**Tracked stair-climbing hand truck**

**Why**
- Appliance dealers and delivery crews carry washing machines and boilers up stairs with two people. They want one person to do it with a cordless hand truck that rolls on wheels and climbs on tracks.

**Load and stairs**
- 150 kg, up and down stairs of up to 35° with risers up to 210 mm
- At least 25 steps a minute, fully loaded
- At least 1,500 steps up on one charge, fully loaded
- Stops and holds the load when the control is released or power fails
- Load ledge at least 350 mm wide and 200 mm deep
- Handle takes a rearward pull of 535 N at the grip

**Handling**
- Passes a 600 mm opening
- Folds to 1,350 mm high, 600 mm wide and 400 mm deep for the van
- No more than 40 kg with battery, for a two-person lift
- Changes between floor and stairs without tools, with under 200 N of hand force
- Stands by itself when empty and ready for stairs, battery in or out
- Battery lifts out by hand for charging

**Supply and environment**
- 48 V supply and a 400 W drive rating, to suit the chargers and service kits our dealers hold
- Used outdoors in rain: IP54

**Business**
- 1,000 a year
- Factory cost up to €1,200
- We are a metal fabrication and machining shop and buy in mouldings. A dedicated tool must pay for itself within 3,000 trucks. We can't deep-draw sheet.

**Design reasoning**

**What the stairs ask for**

I start with the steepest stair. Risers of 210 mm at 35° put the step edges 210 / sin 35° = 366 mm apart. I allow 34 kg for the truck, so 184 kg has to climb. Its weight along the slope is 184 × 9.81 × sin 35° = 1,035 N. The tracks also slide on their supports. With a friction coefficient of 0.2, that adds 0.2 × 184 × 9.81 × cos 35°, about 295 N. The belts therefore need 1,330 N.

A longer track rests on more edges but makes the folded truck bulkier. I settle on 695 mm between the track's axes. That gives two edges at all times up to risers of about 199 mm. At 210 mm there is a short stretch in each step, about 37 mm, with only one edge under the flat run. That is too little, and I list it below with its cure.

**Tracks that get out of the way**

Fixed tracks would be simplest. Leaning 8.5° back from the uprights, they reach 384 mm behind the frame's centreline. The folded toe plate stands 28 mm in front of it, so the truck would be 412 mm deep, over the 400 mm limit. The tracks have to fold.

I let them swing 12° on the wheel axle itself. This saves a separate pivot shaft and keeps the tracks 13 mm proud of the tyres at every angle, so the wheels stay clear of the edges that the tracks lie on. Stowed, they also let the operator tilt the truck 12° further back on its wheels before the tracks touch the floor.

Pull pins could lock the tracks, but someone would have to work both sides. Instead, a two-piece link on each side goes 4 mm past its straight line, so load from the stairs presses it into lock. One rod joins both linkages beside the knees and releases them together. A 300 N gas spring on each side passes its own dead centre as the links fold and holds the tracks in both positions.

**One motor for two tracks**

Two motors could steer, but they need two gear trains, two brakes and a more complex controller. The cost aim decides for one motor and a common 20 mm shaft. The operator turns the truck by hand on landings.

Each track is a bought AT10 timing belt, 30 mm wide, on a 23-tooth sprocket. It is rated at 4.5 kN, 3.4 times the whole 1,330 N on one belt. It runs on a polyethylene strip, so its teeth don't rub on the aluminium beam.

The motor turns at 3,000 rpm and I want about 56 rpm at the sprockets, roughly 54:1. A two-start worm alone would need 108 teeth. At module 1.25 the wheel's pitch radius is 67.5 mm, but the belt's outside is only 42 mm from the shaft, so the wheel would hit the steps. A single-start worm would fit, but at a friction coefficient of 0.04 its efficiency is about 0.66. With 54 teeth it would ask 1,330 × 0.0366 / (54 × 0.66) = 1.37 N m, and the motor gives 1.27 N m.

So I use a bought 20:1 two-start worm set, then spur gears of 16 and 43 teeth: 53.75:1 in all. With an efficiency of 0.74, the motor's 1.27 N m becomes 50 N m at the sprockets, or 1,370 N at the belts. At a belt speed of 0.214 m/s the power needed is 1,330 × 0.214 / 0.74 = 385 W.

This worm can't be trusted to hold the load. A spring-applied 2 N m brake on the motor's tail holds 2 × 53.75 = 107 N m at the sprockets, against 38 N m from the load's weight.

**Battery**

One 210 mm step takes 1,330 × 0.366 / 0.74 = 658 J at the motor shaft. I assume 75% for motor and controller, which makes 877 J. Thirteen cells in series suit the 48 V supply. Three in parallel hold 351 Wh, enough for about 1,440 steps. Four hold 468 Wh, about 1,920 steps, so the pack has 52 cells. It slides down between the uprights onto a blade plug, and a spring leaf catches it.

**Frame, ledge and handle**

The uprights are 38 × 20 mm extrusions in 6061-T6, with 4 mm end walls and 2.5 mm side walls. The handle locks only on the right, so a 535 N pull at the grip puts all its 250 N m at the hinge into the right upright. The grip sits 34 mm right of centre, so 61% of the pull also bends this upright over the 754 mm down to the bracket's top bolt, with another 245 N m. Together that is 495 N m over about 2,900 mm³, or 170 MPa. At the cable hole 28 mm higher it is about 180 MPa, some 75% of the yield strength. Steel at the same sections would weigh almost three times as much, and over frame, beams and covers that breaks the 40 kg limit.

The toe plate is the exception. It is 400 × 240 × 8 mm in S355 steel, because the empty truck must not fall back onto its open tracks. Aluminium would take about 3 kg away, 280 mm ahead of the axle. I estimate that the truck without its battery has less than that in reserve. With 150 kg in the middle of the ledge, the two tongues that carry the plate see about 160 MPa. Welded 6061 yields below that, so the plate stays steel even with the prop that I ask for below.

The handle folds on a hinge with 30 face teeth, so it locks every 12°. All 250 N m passes through the teeth at a mean radius of 25 mm, as 9.9 kN. Their flanks try to part with about 3.9 kN after friction. The M10 clamping lever needs about 8 N m to resist that, or 100 N at its end.

**Making a thousand a year**

I guess a mould for the drive's hood at €30,000, which is €10 on each of 3,000 trucks before any plastic is bought. Bent 5052 sheet needs no such tool. Since we can't deep-draw, the hood's upper end is a separate plate welded on. The gear case is milled: a casting would need its own die, and every bearing seat would still be machined. Moulding stays where the shape asks for it, as in rims, battery shells, guards, dock and grips. I haven't shown that these moulds and the extrusion dies pay for themselves within 3,000 trucks; each has to be reckoned against a part made without it before release. Worm set, belts, motor, brake and gas springs are bought.

**Cables, assembly and service**

Two 2.5 mm² cores run from the dock down inside the right upright to a plug on the drive housing. The run button's lead goes through the handle tube, into the hinge rod, round it in loose turns, and down the left upright.

The gear case is closed first, then controller, motor and beams go on. Each beam ends about 17 mm short of its idler's outer edge. With the tension blocks off and the idler slid back, the endless belt slips on from the side. The finished track unit goes between the brackets and the wheel axle is pushed through. For service, six screws free the front cover.

**Check against the brief**

- 150 kg at 35°: the drive's strength isn't shown, as with a 35 kg truck it runs at about 98% of the motor's rating, on assumed friction. The changes asked for here add mass, and a truck of 184 × 1,370 / 1,330 − 150 = 39.5 kg would take all of it. The spur gears therefore need more reduction before release, for which the speed leaves room, and the drive is to be tested with all these changes. Balance is missed for low loads. With a load centred 400 mm up and 120 mm out on the ledge, the weight falls about 75 mm below the sprocket axis. When a step edge has just left the belts there, the next one up is 366 mm away, and for 37 mm of travel it is the only one. The operator must then hold 1,472 × 0.36 / 1.16, about 460 N, at the grip for the load alone, and the truck's own weight adds to it. There is no levelling device, and tilting the frame 12° towards the tracks would move the weight only 400 × sin 12° / cos 35°, about 100 mm. Before release it needs a ledge that lifts the load until its weight falls at least 75 + 366 = 441 mm further up, and clearly more than 2 × 366 = 732 mm between the tracks' axes, as at 732 mm only a weight exactly in the middle always falls between two step edges. How the ledge lifts loads of different heights, and how long the tracks must be for that, has to be worked out.
- Speed: met, 0.214 × 60 / 0.366 = 35 steps a minute on 210 mm risers, against 25; the added reduction must not take it below that.
- Steps on a charge: about 1,900 estimated, to be tested.
- Stop and hold: missed until the worm set, named below, is stronger. The brake holds by calculation, but the belts' grip on wet step edges is to be tested. A normal stop takes 0.25 s. If the processor fails, a relay cuts in after 0.4 to 1 s, which allows up to about 220 mm of travel.
- Ledge: met, 400 × 240 mm against 350 × 200 mm.
- Handle pull: missed at the hinge when the lever is loose. The uprights meet it; the hinge depends on a firmly set lever and is to be tested. If it is set loosely, the teeth can jump and let the load go, so before release it needs a spring-loaded pin that carries the 250 N m without the lever. Its place beside the teeth and the handle's socket has to be worked out.
- Opening: met, 525 mm against 600 mm.
- Folded size: 1,197 × 525 × about 325 mm is within 1,350 × 600 × 400 mm, but the lifting ledge and the longer tracks must still be fitted into them.
- Mass: my own aim was 31.2 kg, but I estimate about 35 kg for the parts, largely because of the steel toe plate. Both are under 40 kg, but leave out the lifting ledge and the other changes asked for here; to be weighed with them.
- Changeover: no tools; 105 N to release and 145 N to pull the tracks out, estimated and to be tested.
- Standing empty: missed, as the reserve is too small. The centre of mass is about 32 mm ahead of the axle, 23 mm without battery; to be tested. About 5 N at the grip would then tip it back, so before release it needs a fold-down prop behind the wheels, its reach to be worked out.
- Battery removal by hand: met. The pack weighs under 4 kg and leaves its guides after a lift of about 140 mm, with a thumb on the catch.
- 48 V and 400 W: met by the motor's rating and the pack's 13 × 3.6 = 46.8 V, the usual 48 V class. Still to be asked of the buyer is whether the dealers' chargers end at 13 × 4.2 = 54.6 V and fit the 5.5 × 2.5 mm socket.
- IP54: gasket, shaft seals and drain valves are provided; to be tested.
- Factory cost: not costed, so the €1,200 stays open until parts, labour and tools are priced, which must come before release. The single drive, bought gearing and bent covers serve it.

One more weak spot is the worm set. It is rated at 21 N m and sees about 20 N m in a full-load climb. At the controller's current limit it briefly sees nearly twice that. The brake acts through it, so stripped teeth would drop the load: before release it must be rated for at least 2 × 20 = 40 N m, and its fit in the drive housing has to be worked out. None of the changes that I ask for is in the model yet: it still has the ledge that doesn't lift, the 695 mm tracks, the 16:43 spur gears and the 21 N m worm set, and it lacks the hinge's spring-loaded pin and the prop.

design.py (build123d, millimetres) builds the pieces and their assembly, and ends with product, the parts list, where each made piece names the folder of its shop programs. Its other words: bodies: what moves as one, the first standing still; joins: how the copies of a body hold; joints: a tree, each at 0 in the pose drawn; stops: copies that meet at the end of a range; loops: pins that close a linkage; couples: gears, screws, belts and cables; rolls: how it runs on the floor; springs: their two ends; cables: drawn only; order: each copy with the way it comes from, and how far; show: about six seconds of the product at work; along: threaded on before the wire is fixed; limbs: a latch, tab or flap that bends as part of its piece; carries: the load of its use; yearly: how many are made in a year; spec: the ratings, loads, sizes and flows of such a product; drives: what moves each axis; tools: tool points with their payload. Part 1 of 5:

FILE: design.py
"""Tracked stair climbing hand truck, 150 kg: x forward along the toe plate, y to the left, z up."""
import math
from functools import cache, partial

from build123d import *


RIGHT, LEFT = SIDES = (-1, 1)
LOW = (Align.CENTER, Align.CENTER, Align.MIN)
HIGH = (Align.CENTER, Align.CENTER, Align.MAX)
LEAD = 0.5  # lead-in chamfer of seats and shaft ends
CLEAR = {3: 3.4, 4: 4.5, 5: 5.5, 6: 6.6, 8: 9}  # ISO 273 clearance holes
PITCH = {3: 0.5, 4: 0.7, 5: 0.8, 6: 1, 8: 1.25, 10: 1.5}  # ISO 261 coarse threads
TIGHT, SLIP, PRESS = 0.01, 0.04, 0.024  # over size on m5 journals, under size on f7 axles, under size in N7 seats and for dowels
EASY, SHRINK, PLASTIC_PRESS = 0.02, 0.03, 0.08  # play of push and bonded seats; interference of shrunk and pressed metal, and in bored plastics
RIVET_NUTS = {4: (6, 9, 0.8, 8.7, 4.5), 6: (9, 13, 1.5, 13.7, 6.5)}  # hole, head, its height, length as set, thread
SUNK = 2.24  # ISO 10642 head, in diameters
KEYWAY = {4: (2.5, 1.8), 5: (3, 2.3), 6: (3.5, 2.8)}  # DIN 6885 depths in shaft and hub
BEARINGS = {"6000": (10, 26, 8), "6001": (12, 28, 8), "6002": (15, 32, 9), "6004": (20, 42, 12), "6201": (12, 32, 10), "6204": (20, 47, 14), "6904": (20, 37, 9)}
CIRCLIPS = {20: (19, 1.2, 4)}  # DIN 471 groove, thickness, lug

# Frame
POST_D, POST_W, POST_R = 38, 20, 2
POST_END_WALL, POST_SIDE_WALL = 4, 2.5
POST_GROOVE = (6, 0.6)
POST_OUT = 170
POST_IN, POST_Y = POST_OUT - POST_W, POST_OUT - POST_W / 2
POST_FOOT, POST_TOP = 5, 1171
POST_HOLES = (293, 312, 458, 620, 858, 902, 938, 997, 1027)
RIVET_X, RIVET_STAND = 7, RIVET_NUTS[4][2]  # the M4 rivet nuts stand beside the groove
BOLT_SLEEVE_D = 12  # the M8 bolts clamp the outer wall through a sleeve
HINGE_SLEEVE_D, HINGE_DOWEL = 15, 4  # at the locked hinge plate the sleeves go on into reamed seats, as hollow dowels
WIRE_X, WIRE_HOLE = -9.4, 10  # the cables run in the rear half of the uprights
WIRE_LOW_Z, WIRE_TOP_Z = 165, 1110
CORD_X, CORD_Z = 9, 1058  # the wired control's cord enters the right upright ahead of the top bar's nut
CORD_D, CORD_HOLE = 3.4, 8  # its sheath, and the hole of the strain relief at each of its ends
CAP_H, CAP_WALL, CAP_SPIGOT, CAP_SWITCH_Z = 26, 2, 10, 12.5
CAP_PIN, CAP_PIN_D = Vector(8, POST_TOP - CAP_SPIGOT / 2), 3
CAP_SWITCH_ROOM, CAP_TONGUE_T = 13.5, 1.2  # behind the cap's rear wall
BAR_W, BAR_H, BAR_WALL, BAR_PORT = 30, 20, 3, 6
LOW_BAR, BAR_ACCESS = (3, 248), 10.5  # the screws go in through the outer wall and clamp the inner one
FOOT_BAR = (9, 126)
BAR_SCREWS = [(LOW_BAR[0] + k * BAR_PORT, LOW_BAR[1]) for k in SIDES] + [(FOOT_BAR[0], FOOT_BAR[1] + k * BAR_PORT) for k in SIDES]
TOP_BAR_Z, TOP_BAR_H, TOP_BAR_T = 1055, 22, 6
TOP_BAR_X = -POST_D / 2 - RIVET_NUTS[6][2]
SOCKET_AT, SOCKET_D, SOCKET_L, SOCKET_CLIP_Y = (-3, 50, 226), 16, 60, 85  # service socket under the low crossbar
GUARD_Z, GUARD_H, GUARD_W, GUARD_R, GUARD_WALL = 187, 190, 90, 25, 2.5
GUARD_FRONT, GUARD_RIM, GUARD_FLANGE, GUARD_RIB = 20, 28, 36, 47
GUARD_SCREW, GUARD_ADJUST = 82, 12
GUARD_SCREWS = (GUARD_Z - GUARD_SCREW, GUARD_Z + GUARD_SCREW)

# Wheels and their brackets
AXLE = Vector(-144, 127)
AXLE_D, TYRE_D, TYRE_W, TYRE_Y = 20, 254, 82, 221.5
RIM_R, RIM_HALF, RIM_FLANGE_R, RIM_LIP, RIM_WALL = 50, 27, 64, 36, 3
RIM_SEAT = 10  # from the wheel's middle to each bearing
RIM_BOLT_R, RIM_VALVE_R, RIM_RIBS, VALVE_CAP = 43, 39, 15, 9
RIM_FACE, RIM_BORE = RIM_HALF + RIM_WALL, BEARINGS["6204"][1] - PLASTIC_PRESS
HUB_HALF = RIM_SEAT + BEARINGS["6204"][2]
AXLE_END = TYRE_Y + HUB_HALF - 0.2
HUB_CAP_D, HUB_CAP_T = 28, 5
BRACKET_T, BRACKET_LUG, BRACKET_W, BRACKET_BOSS_R = 20, 4, 28, 24
BRACKET_OUT = POST_OUT + BRACKET_LUG
BRACKET_BOLTS = (356, 55)
BRACKET_KNEE = (-44, 356)
BRACKET_THIN, BRACKET_THIN_R = 9, 60  # cut back round the axle for the track's end plate
STOP_FROM, STOP_TO, STOP_H = 50, 95, 14  # from the axle: each end plate's finger ends the fold on its bracket's lower leg

# Toe plate
TOE_W, TOE_D, TOE_T, TOE_R, TOE_X = 400, 240, 8, 28, 20
TOE_WINDOW = ((45, 48), (168, 152))  # half of the trapezoid, from the rear edge
TOE_HOLE, TOE_BEVEL = (205, 70), 3
TOE_PIVOT, TONGUE_Y = Vector(-6, 34), (92, 148)  # two tongues reach back between the uprights and carry the lugs
LUG_T, LUG_FRONT, LUG_HEEL = 12, 16, -24  # welded on behind the face that takes the load
TOE_BUSH_D, TOE_FLANGE = 16, 5  # the flange keeps the lug clear of the bracket's bolt
WAVE_WASHER, WAVE_GAP = (13, 24, 1.2), 1.8  # DIN 137 B 12, which is 2.5 high when free
LUG_Y = POST_IN - TOE_FLANGE - LUG_T / 2

# Track unit, in its own frame: n toward the uprights, u up the tracks, from the drive shaft
SHAFT = Vector(-239, 100)
LEAN, STOW = 8.5, 12
TRACK_Y, TRACK_W = 133, 32
BELT_PITCH, BELT_TEETH, BELT_W, SPROCKET_TEETH = 10, 162, 30, 23  # AT10 timing belt
SPAN, PITCH_R = BELT_PITCH * (BELT_TEETH - SPROCKET_TEETH) / 2, BELT_PITCH * SPROCKET_TEETH / 2 / math.pi
BELT_TOOTH_H, BELT_TOOTH_TIP, BELT_FLANK = 2.5, 5, 25  # AT10
VEE_W, VEE_H, VEE_FLANK, VEE_PLAY = 8, 5, 19, 0.3  # the K8 guide between the teeth, which sprocket, strip and idler keep in the middle
BELT_ROOT_R, BELT_BACK_R, BELT_RIB_R, BELT_RIBS = PITCH_R - 0.9, 39.5, 42, 135
BELT_TIP_R, VEE_R = BELT_ROOT_R - BELT_TOOTH_H, BELT_ROOT_R - VEE_H
SPROCKET_W, IDLER_W, IDLER_SHIM = 24, 20, (16, 6)  # narrower than the belt, whose edges run on beside them on the slide strip
BEAM_R, BEAM_WALL, BEAM_WEB, BEAM_REAR = 32.5, 2, 27, 31
BEAM_NOSE = SPAN - 16  # the beam ends short of the idler, so that the slack belt goes on from the side; the blocks' cheeks close the gap
REAR_WEB_T, FRONT_WEB_T, WEB_CUT_R = 4, 1.5, 6.5
SPROCKET_ROOM, IDLER_ROOM = 27.6, 21.6  # the widths of the cuts in the webs
WEB_FROM, WEB_TO, BEAM_SHAFT_HOLE = 31, SPAN - 56, 30
BEAM_IN, BEAM_OUT = TRACK_Y - TRACK_W / 2, TRACK_Y + TRACK_W / 2
STRIP_W, STRIP_T, STRIP_U, STRIP_SUNK = 27.4, 6.1, (0, SPAN - 7), 1.2  # its cap covers the beam's walls, so the teeth slide on polyethylene only
FORK_U, FORK_W, FORK_R = (25, SPAN - 45), (SPROCKET_W + 1.4, IDLER_ROOM), 2  # it is forked round sprocket and idler: roots, widths, corners
RAMP_L, RAMP_TIP, RAMP_ROOT = 12, 1.2, 2.5  # the forks' tips and roots fall away so far, to lead the teeth on
STRIP_SCREWS = [(9.5 * (-1) ** k, u) for k, u in enumerate((60, 200, 340, 480, 612))]
IDLER_AXLE_D, TAKE_UP = 12, (-25, 3)
BLOCK_W, BLOCK_T, BLOCK_TOP, BLOCK_BOTTOM, BLOCK_SCREW = 26, 12, 25, -72, (5.5, -63)
BLOCK_POCKET, BLOCK_WINDOW, DRAW_SCREW, BLOCK_SLEEVE_D, CHEEK_HALF = 10.5, 7, 5.5, 8, 28
TIE_U, TIE_D, TIE_SPIGOT, LINK_U = 494, 10, 8, 563
PLATE_T, PLATE_TOP, PLATE_NOSE_R = 14, 96, 22
PLATE_BOLT_N, PLATE_BOLT_U = 16, (48, 84)
PLATE_SLEEVE_D, PLATE_DOWEL = 12, 4  # the bolts clamp sleeves that pass through the beam and on into the end plate, as hollow dowels
PLATE_RELIEF, PLATE_FLOAT, PLATE_LIP_D = 1.5, 0.5, 36  # room beside the belt, and each way for the 6004's outer ring, which a lip keeps in
PLATE_OUT = BEAM_OUT + PLATE_T
PLATE_AXLE = (AXLE - SHAFT).rotate(Axis.Z, -LEAN)
SHAFT_D, SHAFT_END = 20, BEAM_OUT + PLATE_FLOAT + BEARINGS["6004"][2] - 0.3
SHAFT_CAP_D, SHAFT_CAP_T = 26, 4
FELT_BORE, FELT_D, FELT_T = 17, 40, 4  # hugs the shaft and closes the housing round it

# Gearing: a two-start worm on 40 teeth, then 16:43 spur gears
SPUR_M, PINION_TEETH, GEAR_TEETH, BACKLASH = 1.25, 16, 43, 0.1
PINION_SHIFT, SPUR_CENTRES = 0.5, 37.47
WORM_M, WORM_D, WORM_STARTS, WORM_L = 1.25, 16, 2, 24
WHEEL_TEETH, WHEEL_D, WHEEL_W, WHEEL_HUB = 40, 54, 12, (24, 16)
WORM_LEAD, WORM_ANGLE = WORM_STARTS * math.pi * WORM_M, math.degrees(math.atan(WORM_STARTS * WORM_M / WORM_D))
WHEEL_R = WORM_M * WHEEL_TEETH / 2
RATIO = WHEEL_TEETH / WORM_STARTS * GEAR_TEETH / PINION_TEETH
COUNTER_ANGLE = 73
COUNTER = Vector(SPUR_CENTRES, 0).rotate(Axis.Z, COUNTER_ANGLE)
COUNTER_TURN = (COUNTER_ANGLE * (1 + GEAR_TEETH / PINION_TEETH) + 180 - 180 / PINION_TEETH) % (360 / PINION_TEETH)
WORM_N = COUNTER.X + WHEEL_R + WORM_D / 2
WORM_BEARINGS, WORM_SEAL_LAND = (6, 64), 92  # a 6000 at the foot; the 6201 above takes the load's thrust
GEAR_Y, PINION_Y, PINION_COLLAR, BEARING_SHIM = (10, 32), (8, 33), 18, (25, 0.8)
CASE_BACK, CASE_FLOOR, CASE_STEP, CASE_FACE, LID_T, LID_FLANGE = -26, -9, 8.5, 34, 17, 8
CASE_R, CASE_FRONT, CASE_TOP, CASE_SLANT = 30.8, 66, 79, ((-30.8, 30), (-6, 79))
SEAT_FLOAT, WORM_FLOAT = 0.1, 0.3  # behind the outer rings, so that no bearing is preloaded
CASE_SCREWS = [(-7, 66), (25, 74), (61.5, 66), (61.5, 8), (38, 7), (-26.3, 20)]
CASE_DOWELS = [(8, 73), (50, 7)]
MOUNT_T, MOUNT_REAR, MOUNT_FRONT, MOUNT_NECK = 10, -31, 31.5, 62
MOUNT_DOWEL = (10, 0)  # with the bell's spigot it sets the gear case, and so the sprockets, between the plate's milled ends
MOUNT_TOP = CASE_TOP + MOUNT_T
MOUNT_BOLTS = [(a * 14, b * 20) for a in SIDES for b in SIDES]
BELL_H, BELL_FLOOR, BELL_WINDOW = 46, 6, 20
MOTOR_U = MOUNT_TOP + BELL_H
MOTOR_W, MOTOR_L, MOTOR_SPIGOT, MOTOR_PCD, MOTOR_SHAFT = 80, 92, 70, 90, 12
COUPLING_D, COUPLING_HUB, COUPLING_U, COUPLING_KEY = 25, 10, 96, 8  # jaw coupling D25 L30
WORM_END = COUPLING_U + COUPLING_HUB
COUPLING_SEATS = (WORM_END - COUPLING_HUB / 2, WORM_END + 1.5 * COUPLING_HUB)
BRAKE_D, BRAKE_L, BRAKE_PCD, BRAKE_FLANGE = 76, 37, 66, 5  # its disc runs on its own steel flange
BRAKE_DISC_T, BRAKE_AIR = 5.4, 0.2  # the air gap, with the armature drawn back
RESISTOR_AT, RESISTOR_SIZE, RESISTOR_HOLES = (0, 60), (38, 25, 12), 30  # SOT-227, under the mounting plate

# Housing and controller
COVER_T, COVER_R, COVER_HALF, FRONT_HALF, COVER_GAP = 1.5, 33, BEAM_IN - 0.3, BEAM_IN - 1, 0.3
REAR_TOP, REAR_SCREW_U, REAR_SCREW_Y = 252, 244, 75
NOSE_N, NOSE_HALF, NOSE_LEAN, NOSE_R = 84.5, 54, 10, (6.5, 1)  # the mounting plate's nose closes the hood below: height, foot, flanks, radii
HOOD_U, HOOD_END_T = (78, 277), 3  # over the motor; it lifts off above the axle
GASKET_W, GASKET_FREE, GASKET_T = 12, 3, 2  # foam tape all round under the front cover, squeezed by a third down to the spacers
LEDGE_W, HEADER_SKIRT = 12, 266  # a square rail along each beam carries the gasket from the mounting plate to the header
LEDGE_N, LEDGE_Y = COVER_R - LEDGE_W / 2, BEAM_IN - LEDGE_W / 2
LOW_SCREW, MID_SCREW, TOP_SCREW = FRONT_SCREWS = (88, 84), (LEDGE_Y, 178), (LEDGE_Y, 272)  # y, u
DRAIN_Y, DRAIN_D = 85, 8  # valves in the bottom of the rear cover
INLET_Y, INLET_U, INLET_D, INLET_BACK, INLET_NOSE, INLET_PLUG_L = 84, 45, 20, 12, 18, 46  # the frame's leads plug into two panel sockets
HEADER_TOP, HEADER_WALL, HEADER_VENT_N = 295, 4, 21
HEADER_SLEEVE_D = 7
HEADER_PORTS = [(10, 288), (-15, 279), (2, 266)]
HEADER_SLANT = ((-COVER_R, REAR_TOP + 8), (-18, HEADER_TOP))
SINK_N, SINK_T, SINK_HALF, SINK_TOP, SINK_FOOT = -29, 2, 100, 228, 30
SINK_SCREWS = [(-8, k * 48) for k in SIDES]
BOARD_L, BOARD_W, BOARD_T, BOARD_U, BOARD_LIFT = 180, 110, 1.6, 168, 6
BOARD_PLUGS = {"power": (-72, -30), "speed": (-81, -4), "control": (-81, 12), "phases": (-48, 16), "hall": (54, 26), "brake": (54, 44),
               "direction": (81, -26), "button": (81, -10), "service": (81, 8), "resistor": (61, -24)}
PHASE_PITCH, PLUG_PITCH, POWER_PITCH = 20, 2.5, 7.2  # motor terminals, JST XH and XT60 plugs
VH_PITCH, VH_H = 3.96, 16.5  # the braking resistor's JST VH plug, mated; it fits no other header
BOARD_HOLES = [(a, b * 49) for a in (-84, 0, 84) for b in SIDES]

# Fold linkage
LINK_A = Vector(0, 643)
LINK_B = SHAFT + Vector(0, LINK_U).rotate(Axis.Z, LEAN)
LINK_LINE = (LINK_B - LINK_A).normalized()
KNEE = LINK_A + LINK_LINE * 205 + LINK_LINE.rotate(Axis.Z, 90) * 4  # 4 past centre, so that the load locks it
LONG, SHORT = (LINK_A - KNEE).length, (KNEE - LINK_B).length
LINK_W, LONG_T, SHORT_T = 24, 6, 12
LONG_Y, SHORT_Y = POST_OUT + 1 + LONG_T / 2, BEAM_OUT + 1 + SHORT_T / 2
KNEE_GAP = LONG_Y - SHORT_Y - (LONG_T + SHORT_T) / 2
RELEASE, RELEASE_D, RELEASE_SPIGOT = Vector(30, -3), 10, 8  # the rod that joins both long links; the short links' fingers rest on it
PIN_D, PIN_STEM, PIN_FLOAT = 12, 10, 0.5
GAS_TOP, GAS_CRANK = Vector(-3, 29), Vector(18, 0).rotate(Axis.Z, 190)  # the springs pass their dead centre as the knees fold
GAS_Y, GAS_D, GAS_BODY, GAS_EYE, GAS_OPEN, GAS_STROKE = 183.5, 15, 60, 12, 125, 30
GAS_IN, GAS_JOURNAL, GAS_SPIGOT = GAS_Y - 3.3, 6.6, 8
E_CLIP = (5, 11, 0.7)  # DIN 6799 groove, outside, thickness

# Handle
HINGE = Vector(-69, 1110)
HINGE_R, HINGE_BOLTS, HINGE_T = 31, (1087, 1139), {RIGHT: 7, LEFT: 6}
TOOTH_H, TEETH, TOOTH_R, TOOTH_ANGLE = 5.6, 30, (20, 30.5), 60  # Hirth teeth under the clamp: pointed, so that they draw each other into mesh
TOOTH_SLOPE = math.tan(math.radians(90 / TEETH)) / math.tan(math.radians(TOOTH_ANGLE / 2))
ROD_BAR, ROD_D, ROD_END, ROD_THREAD = 20, 18, 205, 19
ROD_SQUARE, ROD_SQUARE_FROM, ROD_FLOAT = 13, 176, 0.5  # squares carry the left arm's torque over to the teeth
ROD_NECK_D, ROD_NECK_Y, ROD_BORE = 15, (132, 167), 5  # the run button's lead comes in along the axis and lies in loose turns on a neck
ROD_OUTLET_Y, ROD_OUTLET_ANGLE, CROSS_OUTLET_Y, CROSS_HOLE = 162, 45, 138, 8
CROSS_D, CROSS_WALL, CROSS_SEAT = 27, 2, 2
CROSS_HALF = POST_OUT + CROSS_SEAT - ROD_FLOAT
SPRING_D, SPRING_WIRE, SPRING_FREE, SPRING_SEATS = 23, 1.8, 26, (2, 6)
ARM_Y = POST_OUT + HINGE_T[RIGHT] + TOOTH_H
ARM_T, ARM_BOSS_D, ARM_BOSS = 8, 30, 23.5
ARM_TONGUE, ARM_HALF = 60, 21  # disc and socket are milled in one; the socket stands on a solid foot as far as the tongue goes
TUBE_D, TUBE_WALL, TUBE_BEND = 25, 3, 55  # bent in T4, then aged to T6
SLEEVE_D, SLEEVE_BORE, SLEEVE_FROM, SLEEVE_L, SLEEVE_Z = 34, TUBE_D + 0.3, 28, 78, 24.5
SLEEVE_LAND, SLEEVE_RIB, SLEEVE_BLEND = Vector(19, 5), Vector(20.5, 2), 8.5  # reach and half width of the screws' land and of the rib opposite
TUBE_Y = ARM_Y + SLEEVE_Z
SLEEVE_SCREWS = (14, 39, 64)  # two enter holes in the tube; the last presses on it and takes out the play
TUBE_FROM, TUBE_SLANT, TUBE_RAKE = 32, 32, 30
TUBE_RUNS = (144, 241, 120)  # hinge to first bend, on to the second, on to the top corner
GRIP_Y, GRIP_L, GRIP_R, GRIP_NECK_R, GRIP_RING = -34, 139, 18, 15.5, 5
GRIP_GAP, GRIP_PEG_D, GRIP_PEG_X = 0.2, 6, 56  # the halves stand apart, so the rings press them on the tube; pegs key them to it
RING_BORE, RING_CORD = 33, 2.5  # DIN 7993 A35, which is 32.1 inside when free
BUTTON_Y, BUTTON_SEAT, BUTTON_THREAD = 7, 21, (12, 0.75)
BOX_X, BOX_W, BOX_D, BOX_Z, BOX_H = -8.5, 45, 42, 952, 89
BOX_Y, BOX_WALL, BOX_END_T = -195, 2, 2
BOX_PORTS = [(a * 18, b * 16.5) for a in SIDES for b in SIDES]
HOLSTER_T, HOLSTER_R, HOLSTER_JAW, HOLSTER_LIP, HOLSTER_FOOT = 0.6, 2.4, 17, 24, 12
FINGER_W, FINGER_BEND, FINGER_L, FINGER_ANGLE = 17, 19, 6.5, 30  # two turned-out fingers on each jaw lead the box in; the folding handle passes over them
HOLSTER_SCREWS = (972, 1012)

# Battery, in its own frame: x across, y up, z rearward from the seam
BATTERY = Vector(-9, 398)
PACK_W, PACK_H, PACK_R, PACK_REAR, PACK_FRONT, PACK_WALL = 268, 192, 16, 61, 24, 2.5
PACK_HOLLOW = (130, 12)
PACK_SCREWS = [(k * x, y) for x, y in ((106, 20), (106, 170), (47, 17)) for k in SIDES] + [(0, 172)]
PACK_JOINT = 33  # where the screw towers meet the bosses
LOOP_Y, LOOP_OUT, LOOP_IN, LOOP_T = 190, (54, 48), (31, 14), 11
LOOP_EYE_Y = 208
RAIL_OUT, RAIL_T, RAIL_Y, RAIL_NOSE = 8, 3, (32, 165), (12, 2)  # the lower ends taper: length, and depth a side
SEAM_LAP, SEAM_GAP = 2, 0.1  # the rear shell's tongue lies in a rebate of the front shell, in silicone sealant
CHARGE_FUSE = (88, 24, 8)  # x, length, width
PACK_SWITCH_X, PACK_GAUGE_X, PACK_CHARGE_X = 82, -84, 108
FUSE_AT, FUSE_WELL_D, FUSE_WELL = Vector(-77, 18.5), 20, 14  # the main fuse lies under the cells and along them, its cap in a well of the front shell
FUSE_D, FUSE_CAP, FUSE_BACK = 12, 13, 42  # its holder: thread, and lengths before and behind the panel
CELL_D, CELL_L, CELL_PITCH, CELL_COLUMNS, CELL_ROWS, CELL_Y, CELL_Z = 18.4, 65, 19, 13, 4, 75, -20
CELL_PLACES = [((c - 6) * CELL_PITCH, CELL_Y + (r - 1.5) * CELL_PITCH) for c in range(CELL_COLUMNS) for r in range(CELL_ROWS)]
SPACER_W, SPACER_H, SPACER_T, TAB_T, END_TAB_L = 249, 78, 8, 0.2, 88
PAIR_TAB_L = CELL_ROWS * CELL_PITCH - 7
TAP_X = [(k - CELL_COLUMNS / 2) * CELL_PITCH for k in range(1, CELL_COLUMNS)]  # the tabs between the cell groups, at the rear and at the front in turn
TAP_NOTCH, END_TAP_X = 4, 118  # the sense cores' way through the fence, and their place on the end tabs
BALANCE_X, BALANCE_PITCH = 42, 2  # the protection board's 14-pole JST PH plug
PLUG_W, PLUG_D, PLUG_SUNK, PLUG_EAR, PLUG_EAR_T = 40, 14, 0.8, 27, 3
DOCK_H, DOCK_WALL, DOCK_LEAD_Z = 26, 3, 384
DOCK_BOLTS, DOCK_ACCESS = [(5, 379), (5, 389)], 7.5  # they clamp the inner wall
BRANCH_Z = {RIGHT: DOCK_LEAD_Z, LEFT: SOCKET_AT[2]}  # where the leads of dock and service socket enter the uprights
GUIDE_Z, GUIDE_L, GUIDE_SCREWS = 424, 146, (462, 532)
GUIDE_T, GUIDE_H, GUIDE_WALL, GUIDE_PLAY, GUIDE_FRONT = 3, 12, 2.4, 0.3, 12
GUIDE_FLARE, GUIDE_MOUTH = 30, (17, 9)  # both ends flare to the rear and the front, so one piece serves both sides
CATCH_T, CATCH_R, CATCH_ANGLE, CATCH_PRESSED = 0.8, 3.2, 6.6, 2.9  # a leaf on the right upright stands on the rail's top until a thumb presses it aside
CATCH_X, CATCH_ROOT_Z, CATCH_SCREWS, CATCH_PAD = (-18, -7), 655, (664, 686), (596, 620)
BACK_T, BACK_HALF = 3, POST_IN - RIVET_STAND  # the plate behind the load


# Places

def at(x, y, z, way, x_dir=None):
    """A place whose z points along way."""
    return Location(Plane((x, y, z), x_dir=x_dir, z_dir=way))


def side(point, y, turn=0):
    """A side view's plane through (x, z) at y; its own z points to the right."""
    x, z = tuple(point)[:2]
    return at(x, y, z, (0, -1, 0), (1, 0, 0)) * Rot(0, 0, turn)


def outward(s, point, y):
    x, z = tuple(point)[:2]
    return at(x, s * y, z, (0, s, 0), (1, 0, 0))


def inward(s, point, y):
    x, z = tuple(point)[:2]
    return at(x, s * y, z, (0, -s, 0), (1, 0, 0))


def polar(r, angle):
    return Vector(r, 0).rotate(Axis.Z, angle)


def heading(v):
    return math.degrees(math.atan2(v.Y, v.X))


def space(point, y=0):
    return [point.X, y, point.Y]


ORIGIN = Vector(0, 0)
BRAKE_SCREWS = [polar(BRAKE_PCD / 2, 120 * k - 90) for k in range(3)]
TRACK = Pos(SHAFT.X, 0, SHAFT.Y) * Rot(0, -LEAN, 0)
ALONG_N, ALONG_U = space(polar(1, LEAN)), space(polar(1, 90 + LEAN))
LONG_TURN, SHORT_TURN = heading(LINK_A - KNEE), heading(KNEE - LINK_B)
RELEASE_AT = KNEE + RELEASE.rotate(Axis.Z, LONG_TURN)
GAS_A, GAS_B = LINK_B + GAS_TOP.rotate(Axis.Z, SHORT_TURN), KNEE + GAS_CRANK.rotate(Axis.Z, LONG_TURN)
STOP_ANGLE = heading(Vector(0, BRACKET_BOLTS[1]) - AXLE)
SLANT = polar(1, 90 - TUBE_SLANT)
TUBE_PATH = [SLANT * TUBE_FROM, SLANT * TUBE_RUNS[0], SLANT * TUBE_RUNS[0] + Vector(0, TUBE_RUNS[1])]
TUBE_PATH.append(TUBE_PATH[-1] + polar(TUBE_RUNS[2], 90 + TUBE_RAKE))
GRIP_AT = HINGE + TUBE_PATH[-1]
PACK = at(BATTERY.X, 0, BATTERY.Y, (-1, 0, 0), (0, -1, 0))


# Features that many pieces share

def turned(*profile):
    """A solid of revolution about z from (radius, z) corners."""
    with BuildPart() as body:
        with BuildSketch(Plane.XZ):
            with BuildLine():
                Polyline(*profile, close=True)
            make_face()
        revolve(axis=Axis.Z)
    return body.part


def ring(bore, d, length, lead=0.0, z=0.0):
    """A tube standing on z, with chamfered ends outside."""
    r, top = d / 2, z + length
    outside = [(r - lead, z), (r, z + lead), (r, top - lead), (r - lead, top)] if lead else [(r, z), (r, top)]
    return turned((bore / 2, z), *outside, (bore / 2, top))


def drilling(d, depth, tapped=0.0, mouth=0.0):
    """What a drill leaves, down from z = 0: tapped so deep at d and on at the core size, with a mouth of that diameter."""
    core = (d - PITCH[d]) / 2 if tapped else d / 2
    top = [(mouth / 2, 0), (d / 2, (d - mouth) / 2)] if mouth else [(d / 2, 0)]
    step = [(d / 2, -tapped), (core, -tapped)] if tapped else []
    return turned((0, 0), *top, *step, (core, -depth), (0, -depth - 0.36 * core))


def tapping(d, thread):
    return drilling(d, thread + 3 * PITCH[d], thread)


def seat(d, depth):
    """A flat-bottomed bore down from z = 0, with its lead-in."""
    return turned((0, 0), (d / 2 + LEAD, 0), (d / 2, -LEAD), (d / 2, -depth), (0, -depth))


def key_seat(d, width, length):
    """A DIN 6885 seat on the +x side of a shaft along z."""
    with BuildPart() as slot:
        with BuildSketch(Plane.YZ.offset(d / 2 - KEYWAY[width][0])):
            SlotOverall(length, width, rotation=90)
        extrude(amount=width)
    return slot.part


def key_place(d, width, z):
    return at(d / 2 - KEYWAY[width][0], 0, z, (1, 0, 0), (0, 0, 1))


def keyed_bore(d, width):
    """A hub's bore with its DIN 6885 keyway on the +x side."""
    with BuildSketch() as bore:
        Circle(d / 2)
        Rectangle(d / 2 + KEYWAY[width][1], width, align=(Align.MIN, Align.CENTER))
    return bore.sketch


def belted(*circles):
    """The outline of a band round two circles (centre, radius)."""
    (a, ra), (b, rb) = [(Vector(c), r) for c, r in circles]
    way, lean = heading(b - a), math.degrees(math.acos((ra - rb) / (b - a).length))
    with BuildSketch() as band:
        with BuildLine():
            Line(a + polar(ra, way - lean), b + polar(rb, way - lean))
            ThreePointArc(b + polar(rb, way - lean), b + polar(rb, way), b + polar(rb, way + lean))
            Line(b + polar(rb, way + lean), a + polar(ra, way + lean))
            ThreePointArc(a + polar(ra, way + lean), a - polar(ra, way), a + polar(ra, way - lean))
        make_face()
    return band.sketch


def rounded(*corners):
    """A polygon of corners (x, y) or (x, y, radius)."""
    with BuildSketch() as shape:
        with BuildLine():
            Polyline(*[c[:2] for c in corners], close=True)
        make_face()
        for x, y, r in [c for c in corners if len(c) == 3]:
            fillet(shape.vertices().sort_by_distance((x, y, 0))[0], r)
    return shape.sketch


def tapered(width, height, radius, z0, z1, draft, centre=(0, 0)):
    """A rounded block from z0, narrowing toward z1 by the draft angle."""
    less = abs(z1 - z0) * math.tan(math.radians(draft))
    with BuildPart() as block:
        for z, cut in ((z0, 0), (z1, less)):
            with BuildSketch(Plane.XY.offset(z)), Locations(centre):
                RectangleRounded(width - 2 * cut, height - 2 * cut, max(radius - cut, 0.3))
        loft(ruled=True)
    return block.part


def involute(module, teeth, shift=0.0):
    """A 20 degree gear outline with a tooth on +x."""
    pitch_r, pressure = module * teeth / 2, math.radians(20)
    base, tip, root = pitch_r * math.cos(pressure), pitch_r + (1 + shift) * module, pitch_r - (1.25 - shift) * module
    roll = lambda r: math.degrees(math.tan(math.acos(base / r)) - math.acos(base / r))
    half = lambda r: 90 / teeth + math.degrees((shift * module * math.tan(pressure) - BACKLASH / 2) / pitch_r) + roll(pitch_r) - roll(max(r, base))
    radii = [root + (tip - root) * k / 5 for k in range(6)]
    with BuildSketch() as gear:
        with BuildLine():
            for a in [360 * k / teeth for k in range(teeth)]:
                Spline(*[polar(r, a - half(r)) for r in radii])
                Line(polar(tip, a - half(tip)), polar(tip, a + half(tip)))
                Spline(*[polar(r, a + half(r)) for r in radii[::-1]])
                Line(polar(root, a + half(root)), polar(root, a + 360 / teeth - half(root)))
        make_face()
    return gear.sketch


# Frame

def upright_section():
    with BuildSketch() as section:
        RectangleRounded(POST_D, POST_W, POST_R)
        RectangleRounded(POST_D - 2 * POST_END_WALL, POST_W - 2 * POST_SIDE_WALL, 1, mode=Mode.SUBTRACT)
        with Locations((0, POST_W / 2), (0, -POST_W / 2)):
            RectangleRounded(POST_GROOVE[0], 2 * POST_GROOVE[1], 0.5, mode=Mode.SUBTRACT)
    return section.sketch


def upright_holes(s):
    """Cross holes as (x, z, diameter, wall, kind); wall is 1 outer, -1 inner or 0 both."""
    holes = [(0, z, CLEAR[5], 0, "plain") for z in POST_HOLES] + [(CAP_PIN.X, CAP_PIN.Y, CAP_PIN_D, 0, "plain")]
    holes += [(0, z, d, wall, "plain") for d, wall in ((CLEAR[8], 1), (BOLT_SLEEVE_D + 0.1, -1)) for z in BRACKET_BOLTS + HINGE_BOLTS * (s == LEFT)]
    holes += [(0, z, d, wall, "reamed") for d, wall in ((BOLT_SLEEVE_D, 0), (HINGE_SLEEVE_D, -1)) for z in HINGE_BOLTS * (s == RIGHT)]
    holes += [(x, z, d, wall, "plain") for d, wall in ((BAR_ACCESS, 1), (CLEAR[6], -1)) for x, z in BAR_SCREWS]
    holes += [(x, z, d, wall, "plain") for d, wall in ((DOCK_ACCESS, 1), (CLEAR[4], -1)) for x, z in DOCK_BOLTS]
    holes += [(p.X, p.Y, PIN_STEM, 0, "reamed") for p in (LINK_A, TOE_PIVOT)]
    holes += [(RIVET_X, z, RIVET_NUTS[4][0], 1, "plain") for z in GUARD_SCREWS + HOLSTER_SCREWS * (s == RIGHT)]
    holes += [(RIVET_X, z, RIVET_NUTS[4][0], -1, "plain") for z in GUIDE_SCREWS + CATCH_SCREWS * (s == RIGHT)]
    holes += [(WIRE_X, WIRE_LOW_Z, WIRE_HOLE, -1, "plain")]
    holes += [(WIRE_X, BRANCH_Z[s], WIRE_HOLE, -1, "plain")]
    return holes + [(CORD_X, CORD_Z, CORD_HOLE, 1, "plain") if s == RIGHT else (WIRE_X, WIRE_TOP_Z, WIRE_HOLE, -1, "plain")]


def make_upright(s):
    with BuildPart() as post:
        with BuildSketch(Plane.XY.offset(POST_FOOT)):
            add(upright_section())
        extrude(amount=POST_TOP - POST_FOOT)
        for x, z, d, wall, _ in upright_holes(s):
            with Locations(side((x, z), s * wall * POST_W / 2)):
                Cylinder(d / 2, POST_W, mode=Mode.SUBTRACT)
        with Locations(at(-POST_D / 2, 0, TOP_BAR_Z, (1, 0, 0))):
            Cylinder(RIVET_NUTS[6][0] / 2, 3 * POST_END_WALL, mode=Mode.SUBTRACT)
    return post.part


def make_bolt_sleeve():
    return spacer(CLEAR[8], BOLT_SLEEVE_D, POST_W - POST_SIDE_WALL)


def make_hinge_sleeve():
    """Its shoulder, on z = 0, bears on the upright's outer wall; the dowel goes through that wall into the hinge plate."""
    r, dowel, body, end = (HINGE_SLEEVE_D - SLIP) / 2, (BOLT_SLEEVE_D - EASY) / 2, POST_W - POST_SIDE_WALL, POST_SIDE_WALL + HINGE_DOWEL
    with BuildPart() as sleeve:
        add(turned((CLEAR[8] / 2, -body), (r - 0.3, -body), (r, 0.3 - body), (r, -0.3), (r - 0.3, 0), (dowel, 0), (dowel, end - LEAD), (dowel - LEAD, end), (CLEAR[8] / 2, end)))
    return sleeve.part


def crossbar_section():
    with BuildSketch() as section:
        RectangleRounded(BAR_W, BAR_H, 2)
        RectangleRounded(BAR_W - 2 * BAR_WALL, BAR_H - 2 * BAR_WALL, 0.8, mode=Mode.SUBTRACT)
        Rectangle(BAR_W - 2, BAR_WALL)
        with Locations((BAR_PORT, 0), (-BAR_PORT, 0)):
            Circle(4.8)
            Circle(2.5, mode=Mode.SUBTRACT)  # screw ports, at the core size of M6
    return section.sketch


def make_crossbar(clip=False):
    with BuildPart() as bar:
        with BuildSketch():
            add(crossbar_section())
        extrude(amount=POST_IN, both=True)
        with Locations(*[(a * BAR_PORT, 0, b * (POST_IN - 9)) for a in SIDES for b in SIDES]):
            Cylinder(3, 18, mode=Mode.SUBTRACT)
        if clip:
            with Locations(at(BAR_PORT + 5, -BAR_H / 2, -SOCKET_CLIP_Y, (0, 1, 0))):
                Cylinder(1.5, 2 * BAR_WALL + 1, mode=Mode.SUBTRACT)  # M3, for the socket's clip
    return bar.part


def make_top_bar():
    with BuildPart() as bar:
        with BuildSketch(Plane.YZ):
            RectangleRounded(TOP_BAR_H, TOP_BAR_T, 1)
        extrude(amount=POST_OUT, both=True)
        with Locations((POST_Y, 0, 0), (-POST_Y, 0, 0)):
            Cylinder(CLEAR[6] / 2, TOP_BAR_T, mode=Mode.SUBTRACT)
    return bar.part


def cap_moulding():
    """The switch cap on each upright; two tongues ahead of the switch plug into the profile."""
    inside, step = POST_W / 2 - POST_SIDE_WALL + 0.045, CAP_WALL + CAP_SWITCH_ROOM - POST_D / 2
    with BuildPart() as cap:
        add(tapered(POST_D, POST_W, POST_R + 0.5, 0, CAP_H, 0.7))
        fillet(cap.faces().sort_by(Axis.Z)[-1].edges(), 1.5)
        add(tapered(POST_D - 2 * CAP_WALL, 2 * (inside - CAP_TONGUE_T), 1, 0, CAP_H - CAP_WALL, 0.7), mode=Mode.SUBTRACT)
        add(tapered(CAP_SWITCH_ROOM, POST_W - 2 * CAP_WALL, 1, 0, CAP_H - CAP_WALL, 0.7, (step - CAP_SWITCH_ROOM / 2, 0)), mode=Mode.SUBTRACT)
        with BuildSketch():
            RectangleRounded(POST_D - 2 * POST_END_WALL + 0.09, 2 * inside, 1.05)
            Rectangle(POST_D, 2 * (inside - CAP_TONGUE_T), mode=Mode.SUBTRACT)
            with Locations((step + 0.5, 0)):
                Rectangle(POST_D, POST_W, align=(Align.MAX, Align.CENTER), mode=Mode.SUBTRACT)
        extrude(amount=-CAP_SPIGOT, taper=0.55)
        with Locations((-POST_D / 2, 0, CAP_SWITCH_Z)):
            Box(3 * CAP_WALL, 13, 19.2, mode=Mode.SUBTRACT)  # cut-out of a 21 x 15 rocker switch
    return cap.part


def make_cap():
    with BuildPart() as cap:
        add(cap_moulding())
        with Locations(side(CAP_PIN - Vector(0, POST_TOP), 0)):
            Cylinder(CAP_PIN_D / 2, POST_W, mode=Mode.SUBTRACT)
    return cap.part


def bracket_outline():
    """An open A from the axle to two lugs on the upright."""
    top, low = Vector(0, BRACKET_BOLTS[0]), Vector(0, BRACKET_BOLTS[1])
    half = BRACKET_W / 2
    with BuildSketch() as outline:
        with BuildLine() as spine:
            FilletPolyline(top - AXLE, Vector(BRACKET_KNEE) - AXLE, ORIGIN, radius=28)
        trace(line_width=BRACKET_W)
        add(belted((ORIGIN, half), (low - AXLE, half)))
        with Locations(top - AXLE):
            Circle(half)
        Circle(BRACKET_BOSS_R)
    return outline.sketch


def make_bracket(s):
    with BuildPart() as bracket:
        with BuildSketch():
            add(bracket_outline())
        extrude(amount=-BRACKET_T)
        with Locations((-AXLE.X, 0, -BRACKET_LUG)):
            Box(POST_D, 600, BRACKET_T, align=HIGH, mode=Mode.SUBTRACT)  # rebate for the upright
        with Locations((0, 0, -BRACKET_THIN)):
            Cylinder(BRACKET_THIN_R, BRACKET_T, align=HIGH, mode=Mode.SUBTRACT)
        for point, d in [(AXLE, AXLE_D)] + [(Vector(0, z), CLEAR[8]) for z in BRACKET_BOLTS]:
            with Locations(point - AXLE):
                Cylinder(d / 2, BRACKET_T, align=HIGH, mode=Mode.SUBTRACT)
        with Locations(at(0, 0, -BRACKET_THIN / 2, (0, -1, 0))):
            Cylinder(2.5, BRACKET_BOSS_R + 1, align=LOW, mode=Mode.SUBTRACT)  # M5 set screw on the axle
        if s == LEFT:
            mirror(about=Plane.XY, mode=Mode.REPLACE)
    return bracket.part


def guard_body(inset, top):
    """The guard's drafted body; x runs outward from the upright, z forward to its face."""
    lean = math.tan(math.radians(1))
    with BuildPart() as body:
        for z in (-GUARD_FLANGE - 1, top):
            cut = inset + lean * (z + GUARD_FLANGE)
            x0, x1, y = inset + lean * (z + GUARD_FLANGE) / 2, GUARD_W - cut, GUARD_H / 2 - cut
            with BuildSketch(Plane.XY.offset(z)):
                add(rounded((x0, -y, 3.5 - inset), (x1, -y, GUARD_R - cut), (x1, y, GUARD_R - cut), (x0, y, 3.5 - inset)))
        loft(ruled=True)
    return body.part


def behind_guard_rim():
    with BuildPart() as room:
        with BuildSketch(Plane.XZ):
            Polygon((-50, -GUARD_FLANGE), (5, -GUARD_FLANGE), (16, -GUARD_RIM), (GUARD_W + 50, -GUARD_RIM), (GUARD_W + 50, -90), (-50, -90), align=None)
        extrude(amount=GUARD_H, both=True)
    return room.part


GUARD_HOLES = [at(0, k * (GUARD_SCREW - step * GUARD_ADJUST), RIVET_X - GUARD_FRONT, (-1, 0, 0)) for k in SIDES for step in range(3)]


def guard_moulding():
    with BuildPart() as guard:
        add(guard_body(0, 0))
        fillet(guard.faces().sort_by(Axis.Z)[-1].edges(), 3)
        add(guard_body(GUARD_WALL, -GUARD_WALL), mode=Mode.SUBTRACT)
        for y in (-GUARD_RIB, 0, GUARD_RIB):
            with BuildSketch(Plane.YZ.offset(1.5)), Locations((y, -1)):
                Polygon((0.9, 0), (-0.9, 0), (-0.6, -15), (0.6, -15), align=None)
            extrude(amount=GUARD_W - 3.5)
        add(behind_guard_rim(), mode=Mode.SUBTRACT)
    return guard.part


def make_guard():
    with BuildPart() as guard:
        add(guard_moulding())
        with Locations(*GUARD_HOLES):
            Cylinder(CLEAR[4] / 2, 10, mode=Mode.SUBTRACT)
    return guard.part


# Wheels

def make_axle():
    with BuildPart() as axle:
        add(ring(0, AXLE_D - SLIP, 2 * AXLE_END, 1, -AXLE_END))
        with Locations(*[at(0, 0, k * AXLE_END, (0, 0, k)) for k in SIDES]):
            add(tapping(8, 18), mode=Mode.SUBTRACT)
    return axle.part


def spacer(bore, d, length):
    with BuildPart() as sleeve:
        add(ring(bore, d, length, 0.3))
    return sleeve.part


def make_wheel_spacer():
    return spacer(AXLE_D + 0.1, 27, TYRE_Y - HUB_HALF - BRACKET_OUT)


def make_bearing_spacer():
    return spacer(AXLE_D + 0.1, 27, 2 * RIM_SEAT)


def end_cap(d, thickness, screw):
    """A thick countersunk washer that closes a shaft's end."""
    with BuildPart() as cap:
        add(ring(0, d, thickness, LEAD))
        with Locations((0, 0, thickness)):
            add(drilling(CLEAR[screw], thickness + 1, mouth=SUNK * screw), mode=Mode.SUBTRACT)
    return cap.part


def make_hub_cap():
    return end_cap(HUB_CAP_D, HUB_CAP_T, 8)


def make_rim_half():
    """Half of the split rim, from the wheel's middle outward; the valve opening is on +y."""
    bearing_r, top = RIM_BORE / 2, HUB_HALF
    r, flange, wall = RIM_R, RIM_FLANGE_R, RIM_WALL
    web = tapered(r - bearing_r - 3, 2.2, 0.4, RIM_HALF + 1, 0, 0.5, ((r + bearing_r) / 2, 0)) - ring(0, 66, 9, z=top - 1)
    with BuildPart() as rim:
        add(turned((r - 0.5, 0), (r, RIM_HALF - 1), (r + 1, RIM_HALF), (flange - 4, RIM_HALF), (flange, RIM_HALF + 4), (flange, RIM_HALF + 6), (flange - 0.3, RIM_LIP), (flange - 2.5, RIM_LIP),
                   (flange - 2.8, RIM_FACE + 2), (flange - 4.8, RIM_FACE), (r + 4, RIM_FACE), (r + 3.8, RIM_FACE + 4), (r + 2, RIM_FACE + 4), (r + 1.8, RIM_FACE),
                   (32, RIM_FACE), (30, top), (bearing_r + LEAD, top), (bearing_r, top - LEAD), (bearing_r, RIM_SEAT), (20, RIM_SEAT), (20, RIM_SEAT - wall),
                   (bearing_r - 0.3, RIM_SEAT - wall), (bearing_r, 0), (bearing_r + wall - 0.4, 0), (bearing_r + wall, top - wall), (32, top - wall), (34, RIM_HALF),
                   (r - wall - 0.5, RIM_HALF), (r - wall, 0)))
        with PolarLocations(0, RIM_RIBS, start_angle=-90), Locations((r + 3, 0, RIM_FACE - 1)):
            add(tapered(flange - r - 4, 2, 0.4, 0, 5, 2, ((flange - r - 4) / 2, 0)))
        with PolarLocations(0, 5, start_angle=-90):
            add(web)
            with Locations((RIM_BOLT_R, 0, 0)):
                Cone(4.9, 5.3, RIM_HALF + 1, align=LOW)
                add(tapered(4, 8.8, 0.6, RIM_HALF + 1, 0, 0.55, (3.2, 0)))
                Cone(2.65, 2.95, RIM_FACE, align=LOW, mode=Mode.SUBTRACT)
        with Locations((0, RIM_VALVE_R, RIM_HALF - 8)):
            Cone(6.3, 6.8, 12, align=LOW, mode=Mode.SUBTRACT)
        with BuildSketch(Plane.XZ.offset(-r + 5)):
            add(rounded((-5.4, -1), (5.4, -1), (4.8, 5, 3), (-4.8, 5, 3)))  # the valve passes between the halves
        extrude(amount=-8, mode=Mode.SUBTRACT)
    return rim.part


# Toe plate

def toe_window():
    (x0, y0), (x1, y1) = TOE_WINDOW
    return rounded((x0, -y0, 18), (x1, -y1, 12), (x1, y1, 12), (x0, y0, 18))


def toe_outline():
    back, (inner, outer) = TOE_PIVOT.X - TOE_X, TONGUE_Y
    half = [(0, inner, 10), (back, inner, 8), (back, outer, 5), (0, outer, 6), (0, TOE_W / 2, TOE_R), (TOE_D, TOE_W / 2, TOE_R)]
    with BuildSketch() as outline:
        add(rounded(*[(x, -y, r) for x, y, r in half], *half[::-1]))
        add(toe_window(), mode=Mode.SUBTRACT)
    return outline.sketch


def make_toe_plate():
    """Steel, so that the empty truck stands with its tracks out, also without its battery."""
    with BuildPart() as plate:
        with BuildSketch():
            add(toe_outline())
        extrude(amount=TOE_T)
        chamfer(plate.faces().sort_by(Axis.Z)[-1].edges(), TOE_BEVEL)
        with Locations(*[(TOE_HOLE[0], k * TOE_HOLE[1], 0) for k in SIDES]):
            Cylinder(3, TOE_T, align=LOW, mode=Mode.SUBTRACT)
    return plate.part

def lug_outline():
    """A foot on the tongue, an eye on the pivot, and a horn that bears on the back of the foot crossbar."""
    face, reach = FOOT_BAR[0] - BAR_H / 2, FOOT_BAR[1] + 2
    corners = [(TOE_PIVOT.X, TOE_T), (LUG_FRONT, TOE_T), (LUG_FRONT, 40, 40), (face, reach - 24, 30), (face, reach, 2), (face - 10, reach, 6), (LUG_HEEL, 26, 18)]
    return rounded(*[(c[0] - TOE_PIVOT.X, c[1] - TOE_PIVOT.Y, *c[2:]) for c in corners])


def make_toe_lug():
    with BuildPart() as lug:
        with BuildSketch():
            add(lug_outline())
            Circle(TOE_BUSH_D / 2, mode=Mode.SUBTRACT)
        extrude(amount=LUG_T / 2, both=True)
    return lug.part


def make_toe_bush():
    """Pressed into the lug; its flange, above z = 0, rubs on the upright and keeps the folded plate up."""
    bore, r, flange = PIN_D / 2 + 0.05, (TOE_BUSH_D + PLASTIC_PRESS) / 2, WAVE_WASHER[1] / 2
    with BuildPart() as bush:
        add(turned((bore, LEAD - LUG_T), (r - LEAD, LEAD - LUG_T), (r, 2 * LEAD - LUG_T), (r, 0), (flange, 0), (flange, TOE_FLANGE - LEAD), (flange - LEAD, TOE_FLANGE), (bore, TOE_FLANGE)))
    return bush.part


def pivot_pin(journal, stem, head=16):
    """The journal's shoulder is on z = 0; a screw in the stem's end draws it against the part that carries it."""
    r, s = PIN_D / 2 - 0.02, PIN_STEM / 2 - 0.02
    with BuildPart() as pin:
        add(turned((0, -stem), (s - LEAD, -stem), (s, LEAD - stem), (s, 0), (r, 0), (r, journal), (head / 2, journal), (head / 2, journal + 1.5), (head / 2 - LEAD, journal + 2), (0, journal + 2)))
        with Locations(at(0, 0, -stem, (0, 0, -1))):
            add(drilling(6, stem + journal + 4, 13), mode=Mode.SUBTRACT)
    return pin.part


def make_toe_pin():
    return pivot_pin(TOE_FLANGE + LUG_T + WAVE_GAP, POST_W - 0.2, head=WAVE_WASHER[1])


# Fold linkage

def make_frame_pin():
    return pivot_pin(LONG_T + 1 + PIN_FLOAT, POST_W - 0.2)


def make_beam_pin():
    return pivot_pin(SHORT_T + 1 + PIN_FLOAT, TRACK_W - 0.2)


def make_knee_pin():
    return pivot_pin(KNEE_GAP + SHORT_T + PIN_FLOAT, LONG_T - 0.2)


def make_knee_spacer():
    return spacer(PIN_D + 0.1, 18, KNEE_GAP)


def gas_pin(link_y, link_t):
    """A post that is pressed into a link's outer face, on z = 0, and carries a gas spring's eye behind an E-clip."""
    spigot, post, (groove, _, t) = (GAS_SPIGOT + SHRINK) / 2, GAS_IN - link_y - link_t / 2, E_CLIP
    clip = post + GAS_JOURNAL
    with BuildPart() as pin:
        add(turned((0, -link_t), (spigot - LEAD, -link_t), (spigot, LEAD - link_t), (spigot, 0), (6, 0), (6, post), (3, post), (3, clip + 1.9), (2.7, clip + 2.2), (0, clip + 2.2)))
        add(ring(groove, 7, t + 0.05, z=clip), mode=Mode.SUBTRACT)
    return pin.part


def make_long_gas_pin():
    return gas_pin(SHORT_Y, SHORT_T)


def make_short_gas_pin():
    return gas_pin(LONG_Y, LONG_T)


def long_link_outline():
    with BuildSketch() as outline:
        add(belted((ORIGIN, LINK_W / 2), ((LONG, 0), LINK_W / 2)))
        add(belted((ORIGIN, LINK_W / 2), (GAS_CRANK, 9)))
    return outline.sketch


LONG_HOLES = [(ORIGIN, PIN_STEM), (Vector(LONG, 0), PIN_D + 2), (RELEASE, RELEASE_SPIGOT), (GAS_CRANK, GAS_SPIGOT)]


def make_long_link():
    with BuildPart() as link:
        with BuildSketch():
            add(long_link_outline())
            for point, d in LONG_HOLES:
                with Locations(point):
                    Circle(d / 2, mode=Mode.SUBTRACT)
        extrude(amount=LONG_T / 2, both=True)
    return link.part


def short_link_outline():
    rod = (RELEASE_AT - LINK_B).rotate(Axis.Z, -SHORT_TURN)
    rest, half = rod.Y + RELEASE_D / 2, LINK_W / 2
    with BuildSketch() as outline:
        add(belted((ORIGIN, half), ((SHORT, 0), half)))
        add(belted((ORIGIN, half), (GAS_TOP, 10)))
        add(rounded((SHORT, rest), (rod.X + 7, rest, 2), (rod.X + 7, half, 6), (SHORT, half)))
    return outline.sketch


SHORT_HOLES = [(ORIGIN, PIN_D + 2), (Vector(SHORT, 0), PIN_D + 2), (GAS_TOP, GAS_SPIGOT)]


def make_short_link():
    with BuildPart() as link:
        with BuildSketch():
            add(short_link_outline())
            for point, d in SHORT_HOLES:
                with Locations(point):
                    Circle(d / 2, mode=Mode.SUBTRACT)
        extrude(amount=SHORT_T / 2, both=True)
    return link.part


def spigot_rod(d, spigot, shoulder, through):
    """A cross rod whose ends pass through a part of that thickness and take an M5 screw."""
    r, s, end = d / 2, spigot / 2 - 0.02, shoulder + through - 0.2
    with BuildPart() as rod:
        add(turned((0, 0), (r, 0), (r, shoulder), (s, shoulder), (s, end - 0.3), (s - 0.3, end), (0, end)))
        with Locations((0, 0, end)):
            add(tapping(5, 12), mode=Mode.SUBTRACT)
        mirror(about=Plane.XY)
    return rod.part


def make_release_rod():
    return spigot_rod(RELEASE_D, RELEASE_SPIGOT, LONG_Y - LONG_T / 2, LONG_T)


# Handle

def hinge_plate_outline():
    low, high = HINGE_BOLTS[0] - 11 - HINGE.Y, HINGE_BOLTS[1] + 11 - HINGE.Y
    rear, front = -HINGE.X - POST_D / 2 - 6, -HINGE.X + POST_D / 2
    with BuildSketch() as outline:
        Circle(HINGE_R)
        add(rounded((0, -22), (rear - 8, -22, 10), (rear + 2, low, 8), (front, low, 8), (front, high, 8), (rear + 2, high, 8), (rear - 8, 22, 10), (0, 22)))
    return outline.sketch


def tooth_root(r):
    """The height of a gap's root; roots and tips meet on the axis, half way between the two discs."""
    return TOOTH_H / 2 - TOOTH_SLOPE * r - 0.01


def face_teeth():
    """A ring of V teeth on z = 0, with a gap on +x."""
    (inner, outer), spread = TOOTH_R, math.tan(math.radians(TOOTH_ANGLE / 2))
    with BuildPart() as gap:
        for r in (inner - 2, outer + 0.1):
            with BuildSketch(Plane.YZ.offset(r)), Locations((0, tooth_root(r))):
                Polygon((0, 0), (spread * 2 * TOOTH_H, 2 * TOOTH_H), (-spread * 2 * TOOTH_H, 2 * TOOTH_H), align=None)
        loft(ruled=True)
    with BuildPart() as teeth:
        add(ring(2 * inner, 2 * outer, TOOTH_H + 1, z=-1))
        for k in range(TEETH):
            add(gap.part, rotation=(0, 0, 360 * k / TEETH), mode=Mode.SUBTRACT)
    return teeth.part


PLATE_TEETH_TURN = heading(SLANT) + 180 / TEETH


def make_hinge_plate(s):
    t, bolts = HINGE_T[s], [Vector(0, z) - HINGE for z in HINGE_BOLTS]
    with BuildPart() as plate:
        with BuildSketch():
            add(hinge_plate_outline())
            Circle(ROD_D / 2 + 0.025, mode=Mode.SUBTRACT)
        extrude(amount=t)
        Cylinder(CROSS_D / 2 + 0.1, CROSS_SEAT, align=LOW, mode=Mode.SUBTRACT)
        with Locations(*[(p.X, p.Y, t) for p in bolts]):
            add(drilling(CLEAR[8], t + 1, mouth=SUNK * 8 * (s == LEFT)), mode=Mode.SUBTRACT)  # the left arm passes close over its screws
        if s == RIGHT:
            with Locations(*bolts):
                Cylinder(BOLT_SLEEVE_D / 2, HINGE_DOWEL + 0.5, align=LOW, mode=Mode.SUBTRACT)
            with Locations(Pos(0, 0, t) * Rot(0, 0, PLATE_TEETH_TURN)):
                add(face_teeth())
            with Locations((0, 0, t - SPRING_SEATS[0])):
                Cylinder(SPRING_D / 2 + 1, SPRING_SEATS[0], align=LOW, mode=Mode.SUBTRACT)
        else:
            mirror(about=Plane.XY, mode=Mode.REPLACE)
    return plate.part


def arm_outline():
    with BuildSketch() as outline:
        add(belted((ORIGIN, HINGE_R), ((ARM_TONGUE, 0), ARM_HALF)))
        with Locations((ARM_TONGUE, 0)):
            Rectangle(2 * HINGE_R, 2 * HINGE_R, align=(Align.MIN, Align.CENTER), mode=Mode.SUBTRACT)
    return outline.sketch


def socket_section(s):
    """About the socket's axis: the screws' land on one side and the rib on the other blend into a round with a flat toward the frame."""
    r, reach = SLEEVE_D / 2, SLEEVE_D / 2 + SLEEVE_BLEND
    foot = lambda corner: heading(corner) + math.degrees(math.acos((reach**2 + corner.length**2 - SLEEVE_BLEND**2) / (2 * reach * corner.length)))
    with BuildSketch() as section:
        with BuildLine():
            for way, ridge in ((-s, SLEEVE_LAND), (s, SLEEVE_RIB)):
                Line((way * ridge.X, -ridge.Y), (way * ridge.X, ridge.Y))
            for k in SIDES:
                land, rib = polar(r, k * (90 + s * (90 - foot(SLEEVE_LAND)))), polar(r, k * (90 - s * (90 - foot(SLEEVE_RIB))))
                ThreePointArc(land, (0, k * r), rib)
                TangentArc(land, (-s * SLEEVE_LAND.X, k * SLEEVE_LAND.Y), tangent=land.rotate(Axis.Z, 90 * k * s))
                TangentArc(rib, (s * SLEEVE_RIB.X, k * SLEEVE_RIB.Y), tangent=rib.rotate(Axis.Z, -90 * k * s))
        make_face()
        with Locations((0, ARM_T - SLEEVE_Z)):
            Rectangle(SLEEVE_D, SLEEVE_D, align=(Align.CENTER, Align.MAX), mode=Mode.SUBTRACT)
    return section.sketch


def socket_plan(s, end):
    """What the socket covers of the arm's face, as far as that end."""
    return rounded(*[(x, s * y) for x, y in ((SLEEVE_FROM, -SLEEVE_LAND.X), (end, -SLEEVE_LAND.X), (end, SLEEVE_RIB.X), (SLEEVE_FROM, SLEEVE_RIB.X))][::s])


def socket_screws(s):
    return [at(SLEEVE_FROM + x, -s * SLEEVE_LAND.X, SLEEVE_Z, (0, -s, 0)) for x in SLEEVE_SCREWS]


def make_handle_arm(s):
    """A disc with the socket for one leg of the handle; x runs along the socket, z outward."""
    with BuildPart() as arm:
        with BuildSketch():
            add(arm_outline())
        extrude(amount=ARM_T)
        Cylinder(ARM_BOSS_D / 2, ARM_BOSS, align=LOW)
        extrude(socket_plan(s, ARM_TONGUE), amount=SLEEVE_Z, dir=(0, 0, 1))
        with BuildSketch(Plane.YZ.offset(SLEEVE_FROM)), Locations((0, SLEEVE_Z)):
            add(socket_section(s))
        extrude(amount=SLEEVE_L, dir=(1, 0, 0))
        with Locations(at(SLEEVE_FROM + SLEEVE_L, 0, SLEEVE_Z, (1, 0, 0))):
            add(seat(SLEEVE_BORE, SLEEVE_L), mode=Mode.SUBTRACT)
        with Locations(*socket_screws(s)):
            Cylinder(3, SLEEVE_LAND.X, align=HIGH, mode=Mode.SUBTRACT)  # M6
        with BuildSketch():
            Rectangle(ROD_SQUARE + 0.05, ROD_SQUARE + 0.05)
        extrude(amount=ARM_BOSS, mode=Mode.SUBTRACT)
        if s == RIGHT:
            add(face_teeth(), rotation=(180, 0, 0))
            Cylinder(SPRING_D / 2 + 1, SPRING_SEATS[1], align=LOW, mode=Mode.SUBTRACT)
    return arm.part


def socket_place(s):
    """From the hinge's axis."""
    start = SLANT * SLEEVE_FROM
    return at(start.X, s * TUBE_Y, start.Y, space(SLANT), space(SLANT.rotate(Axis.Z, -90)))
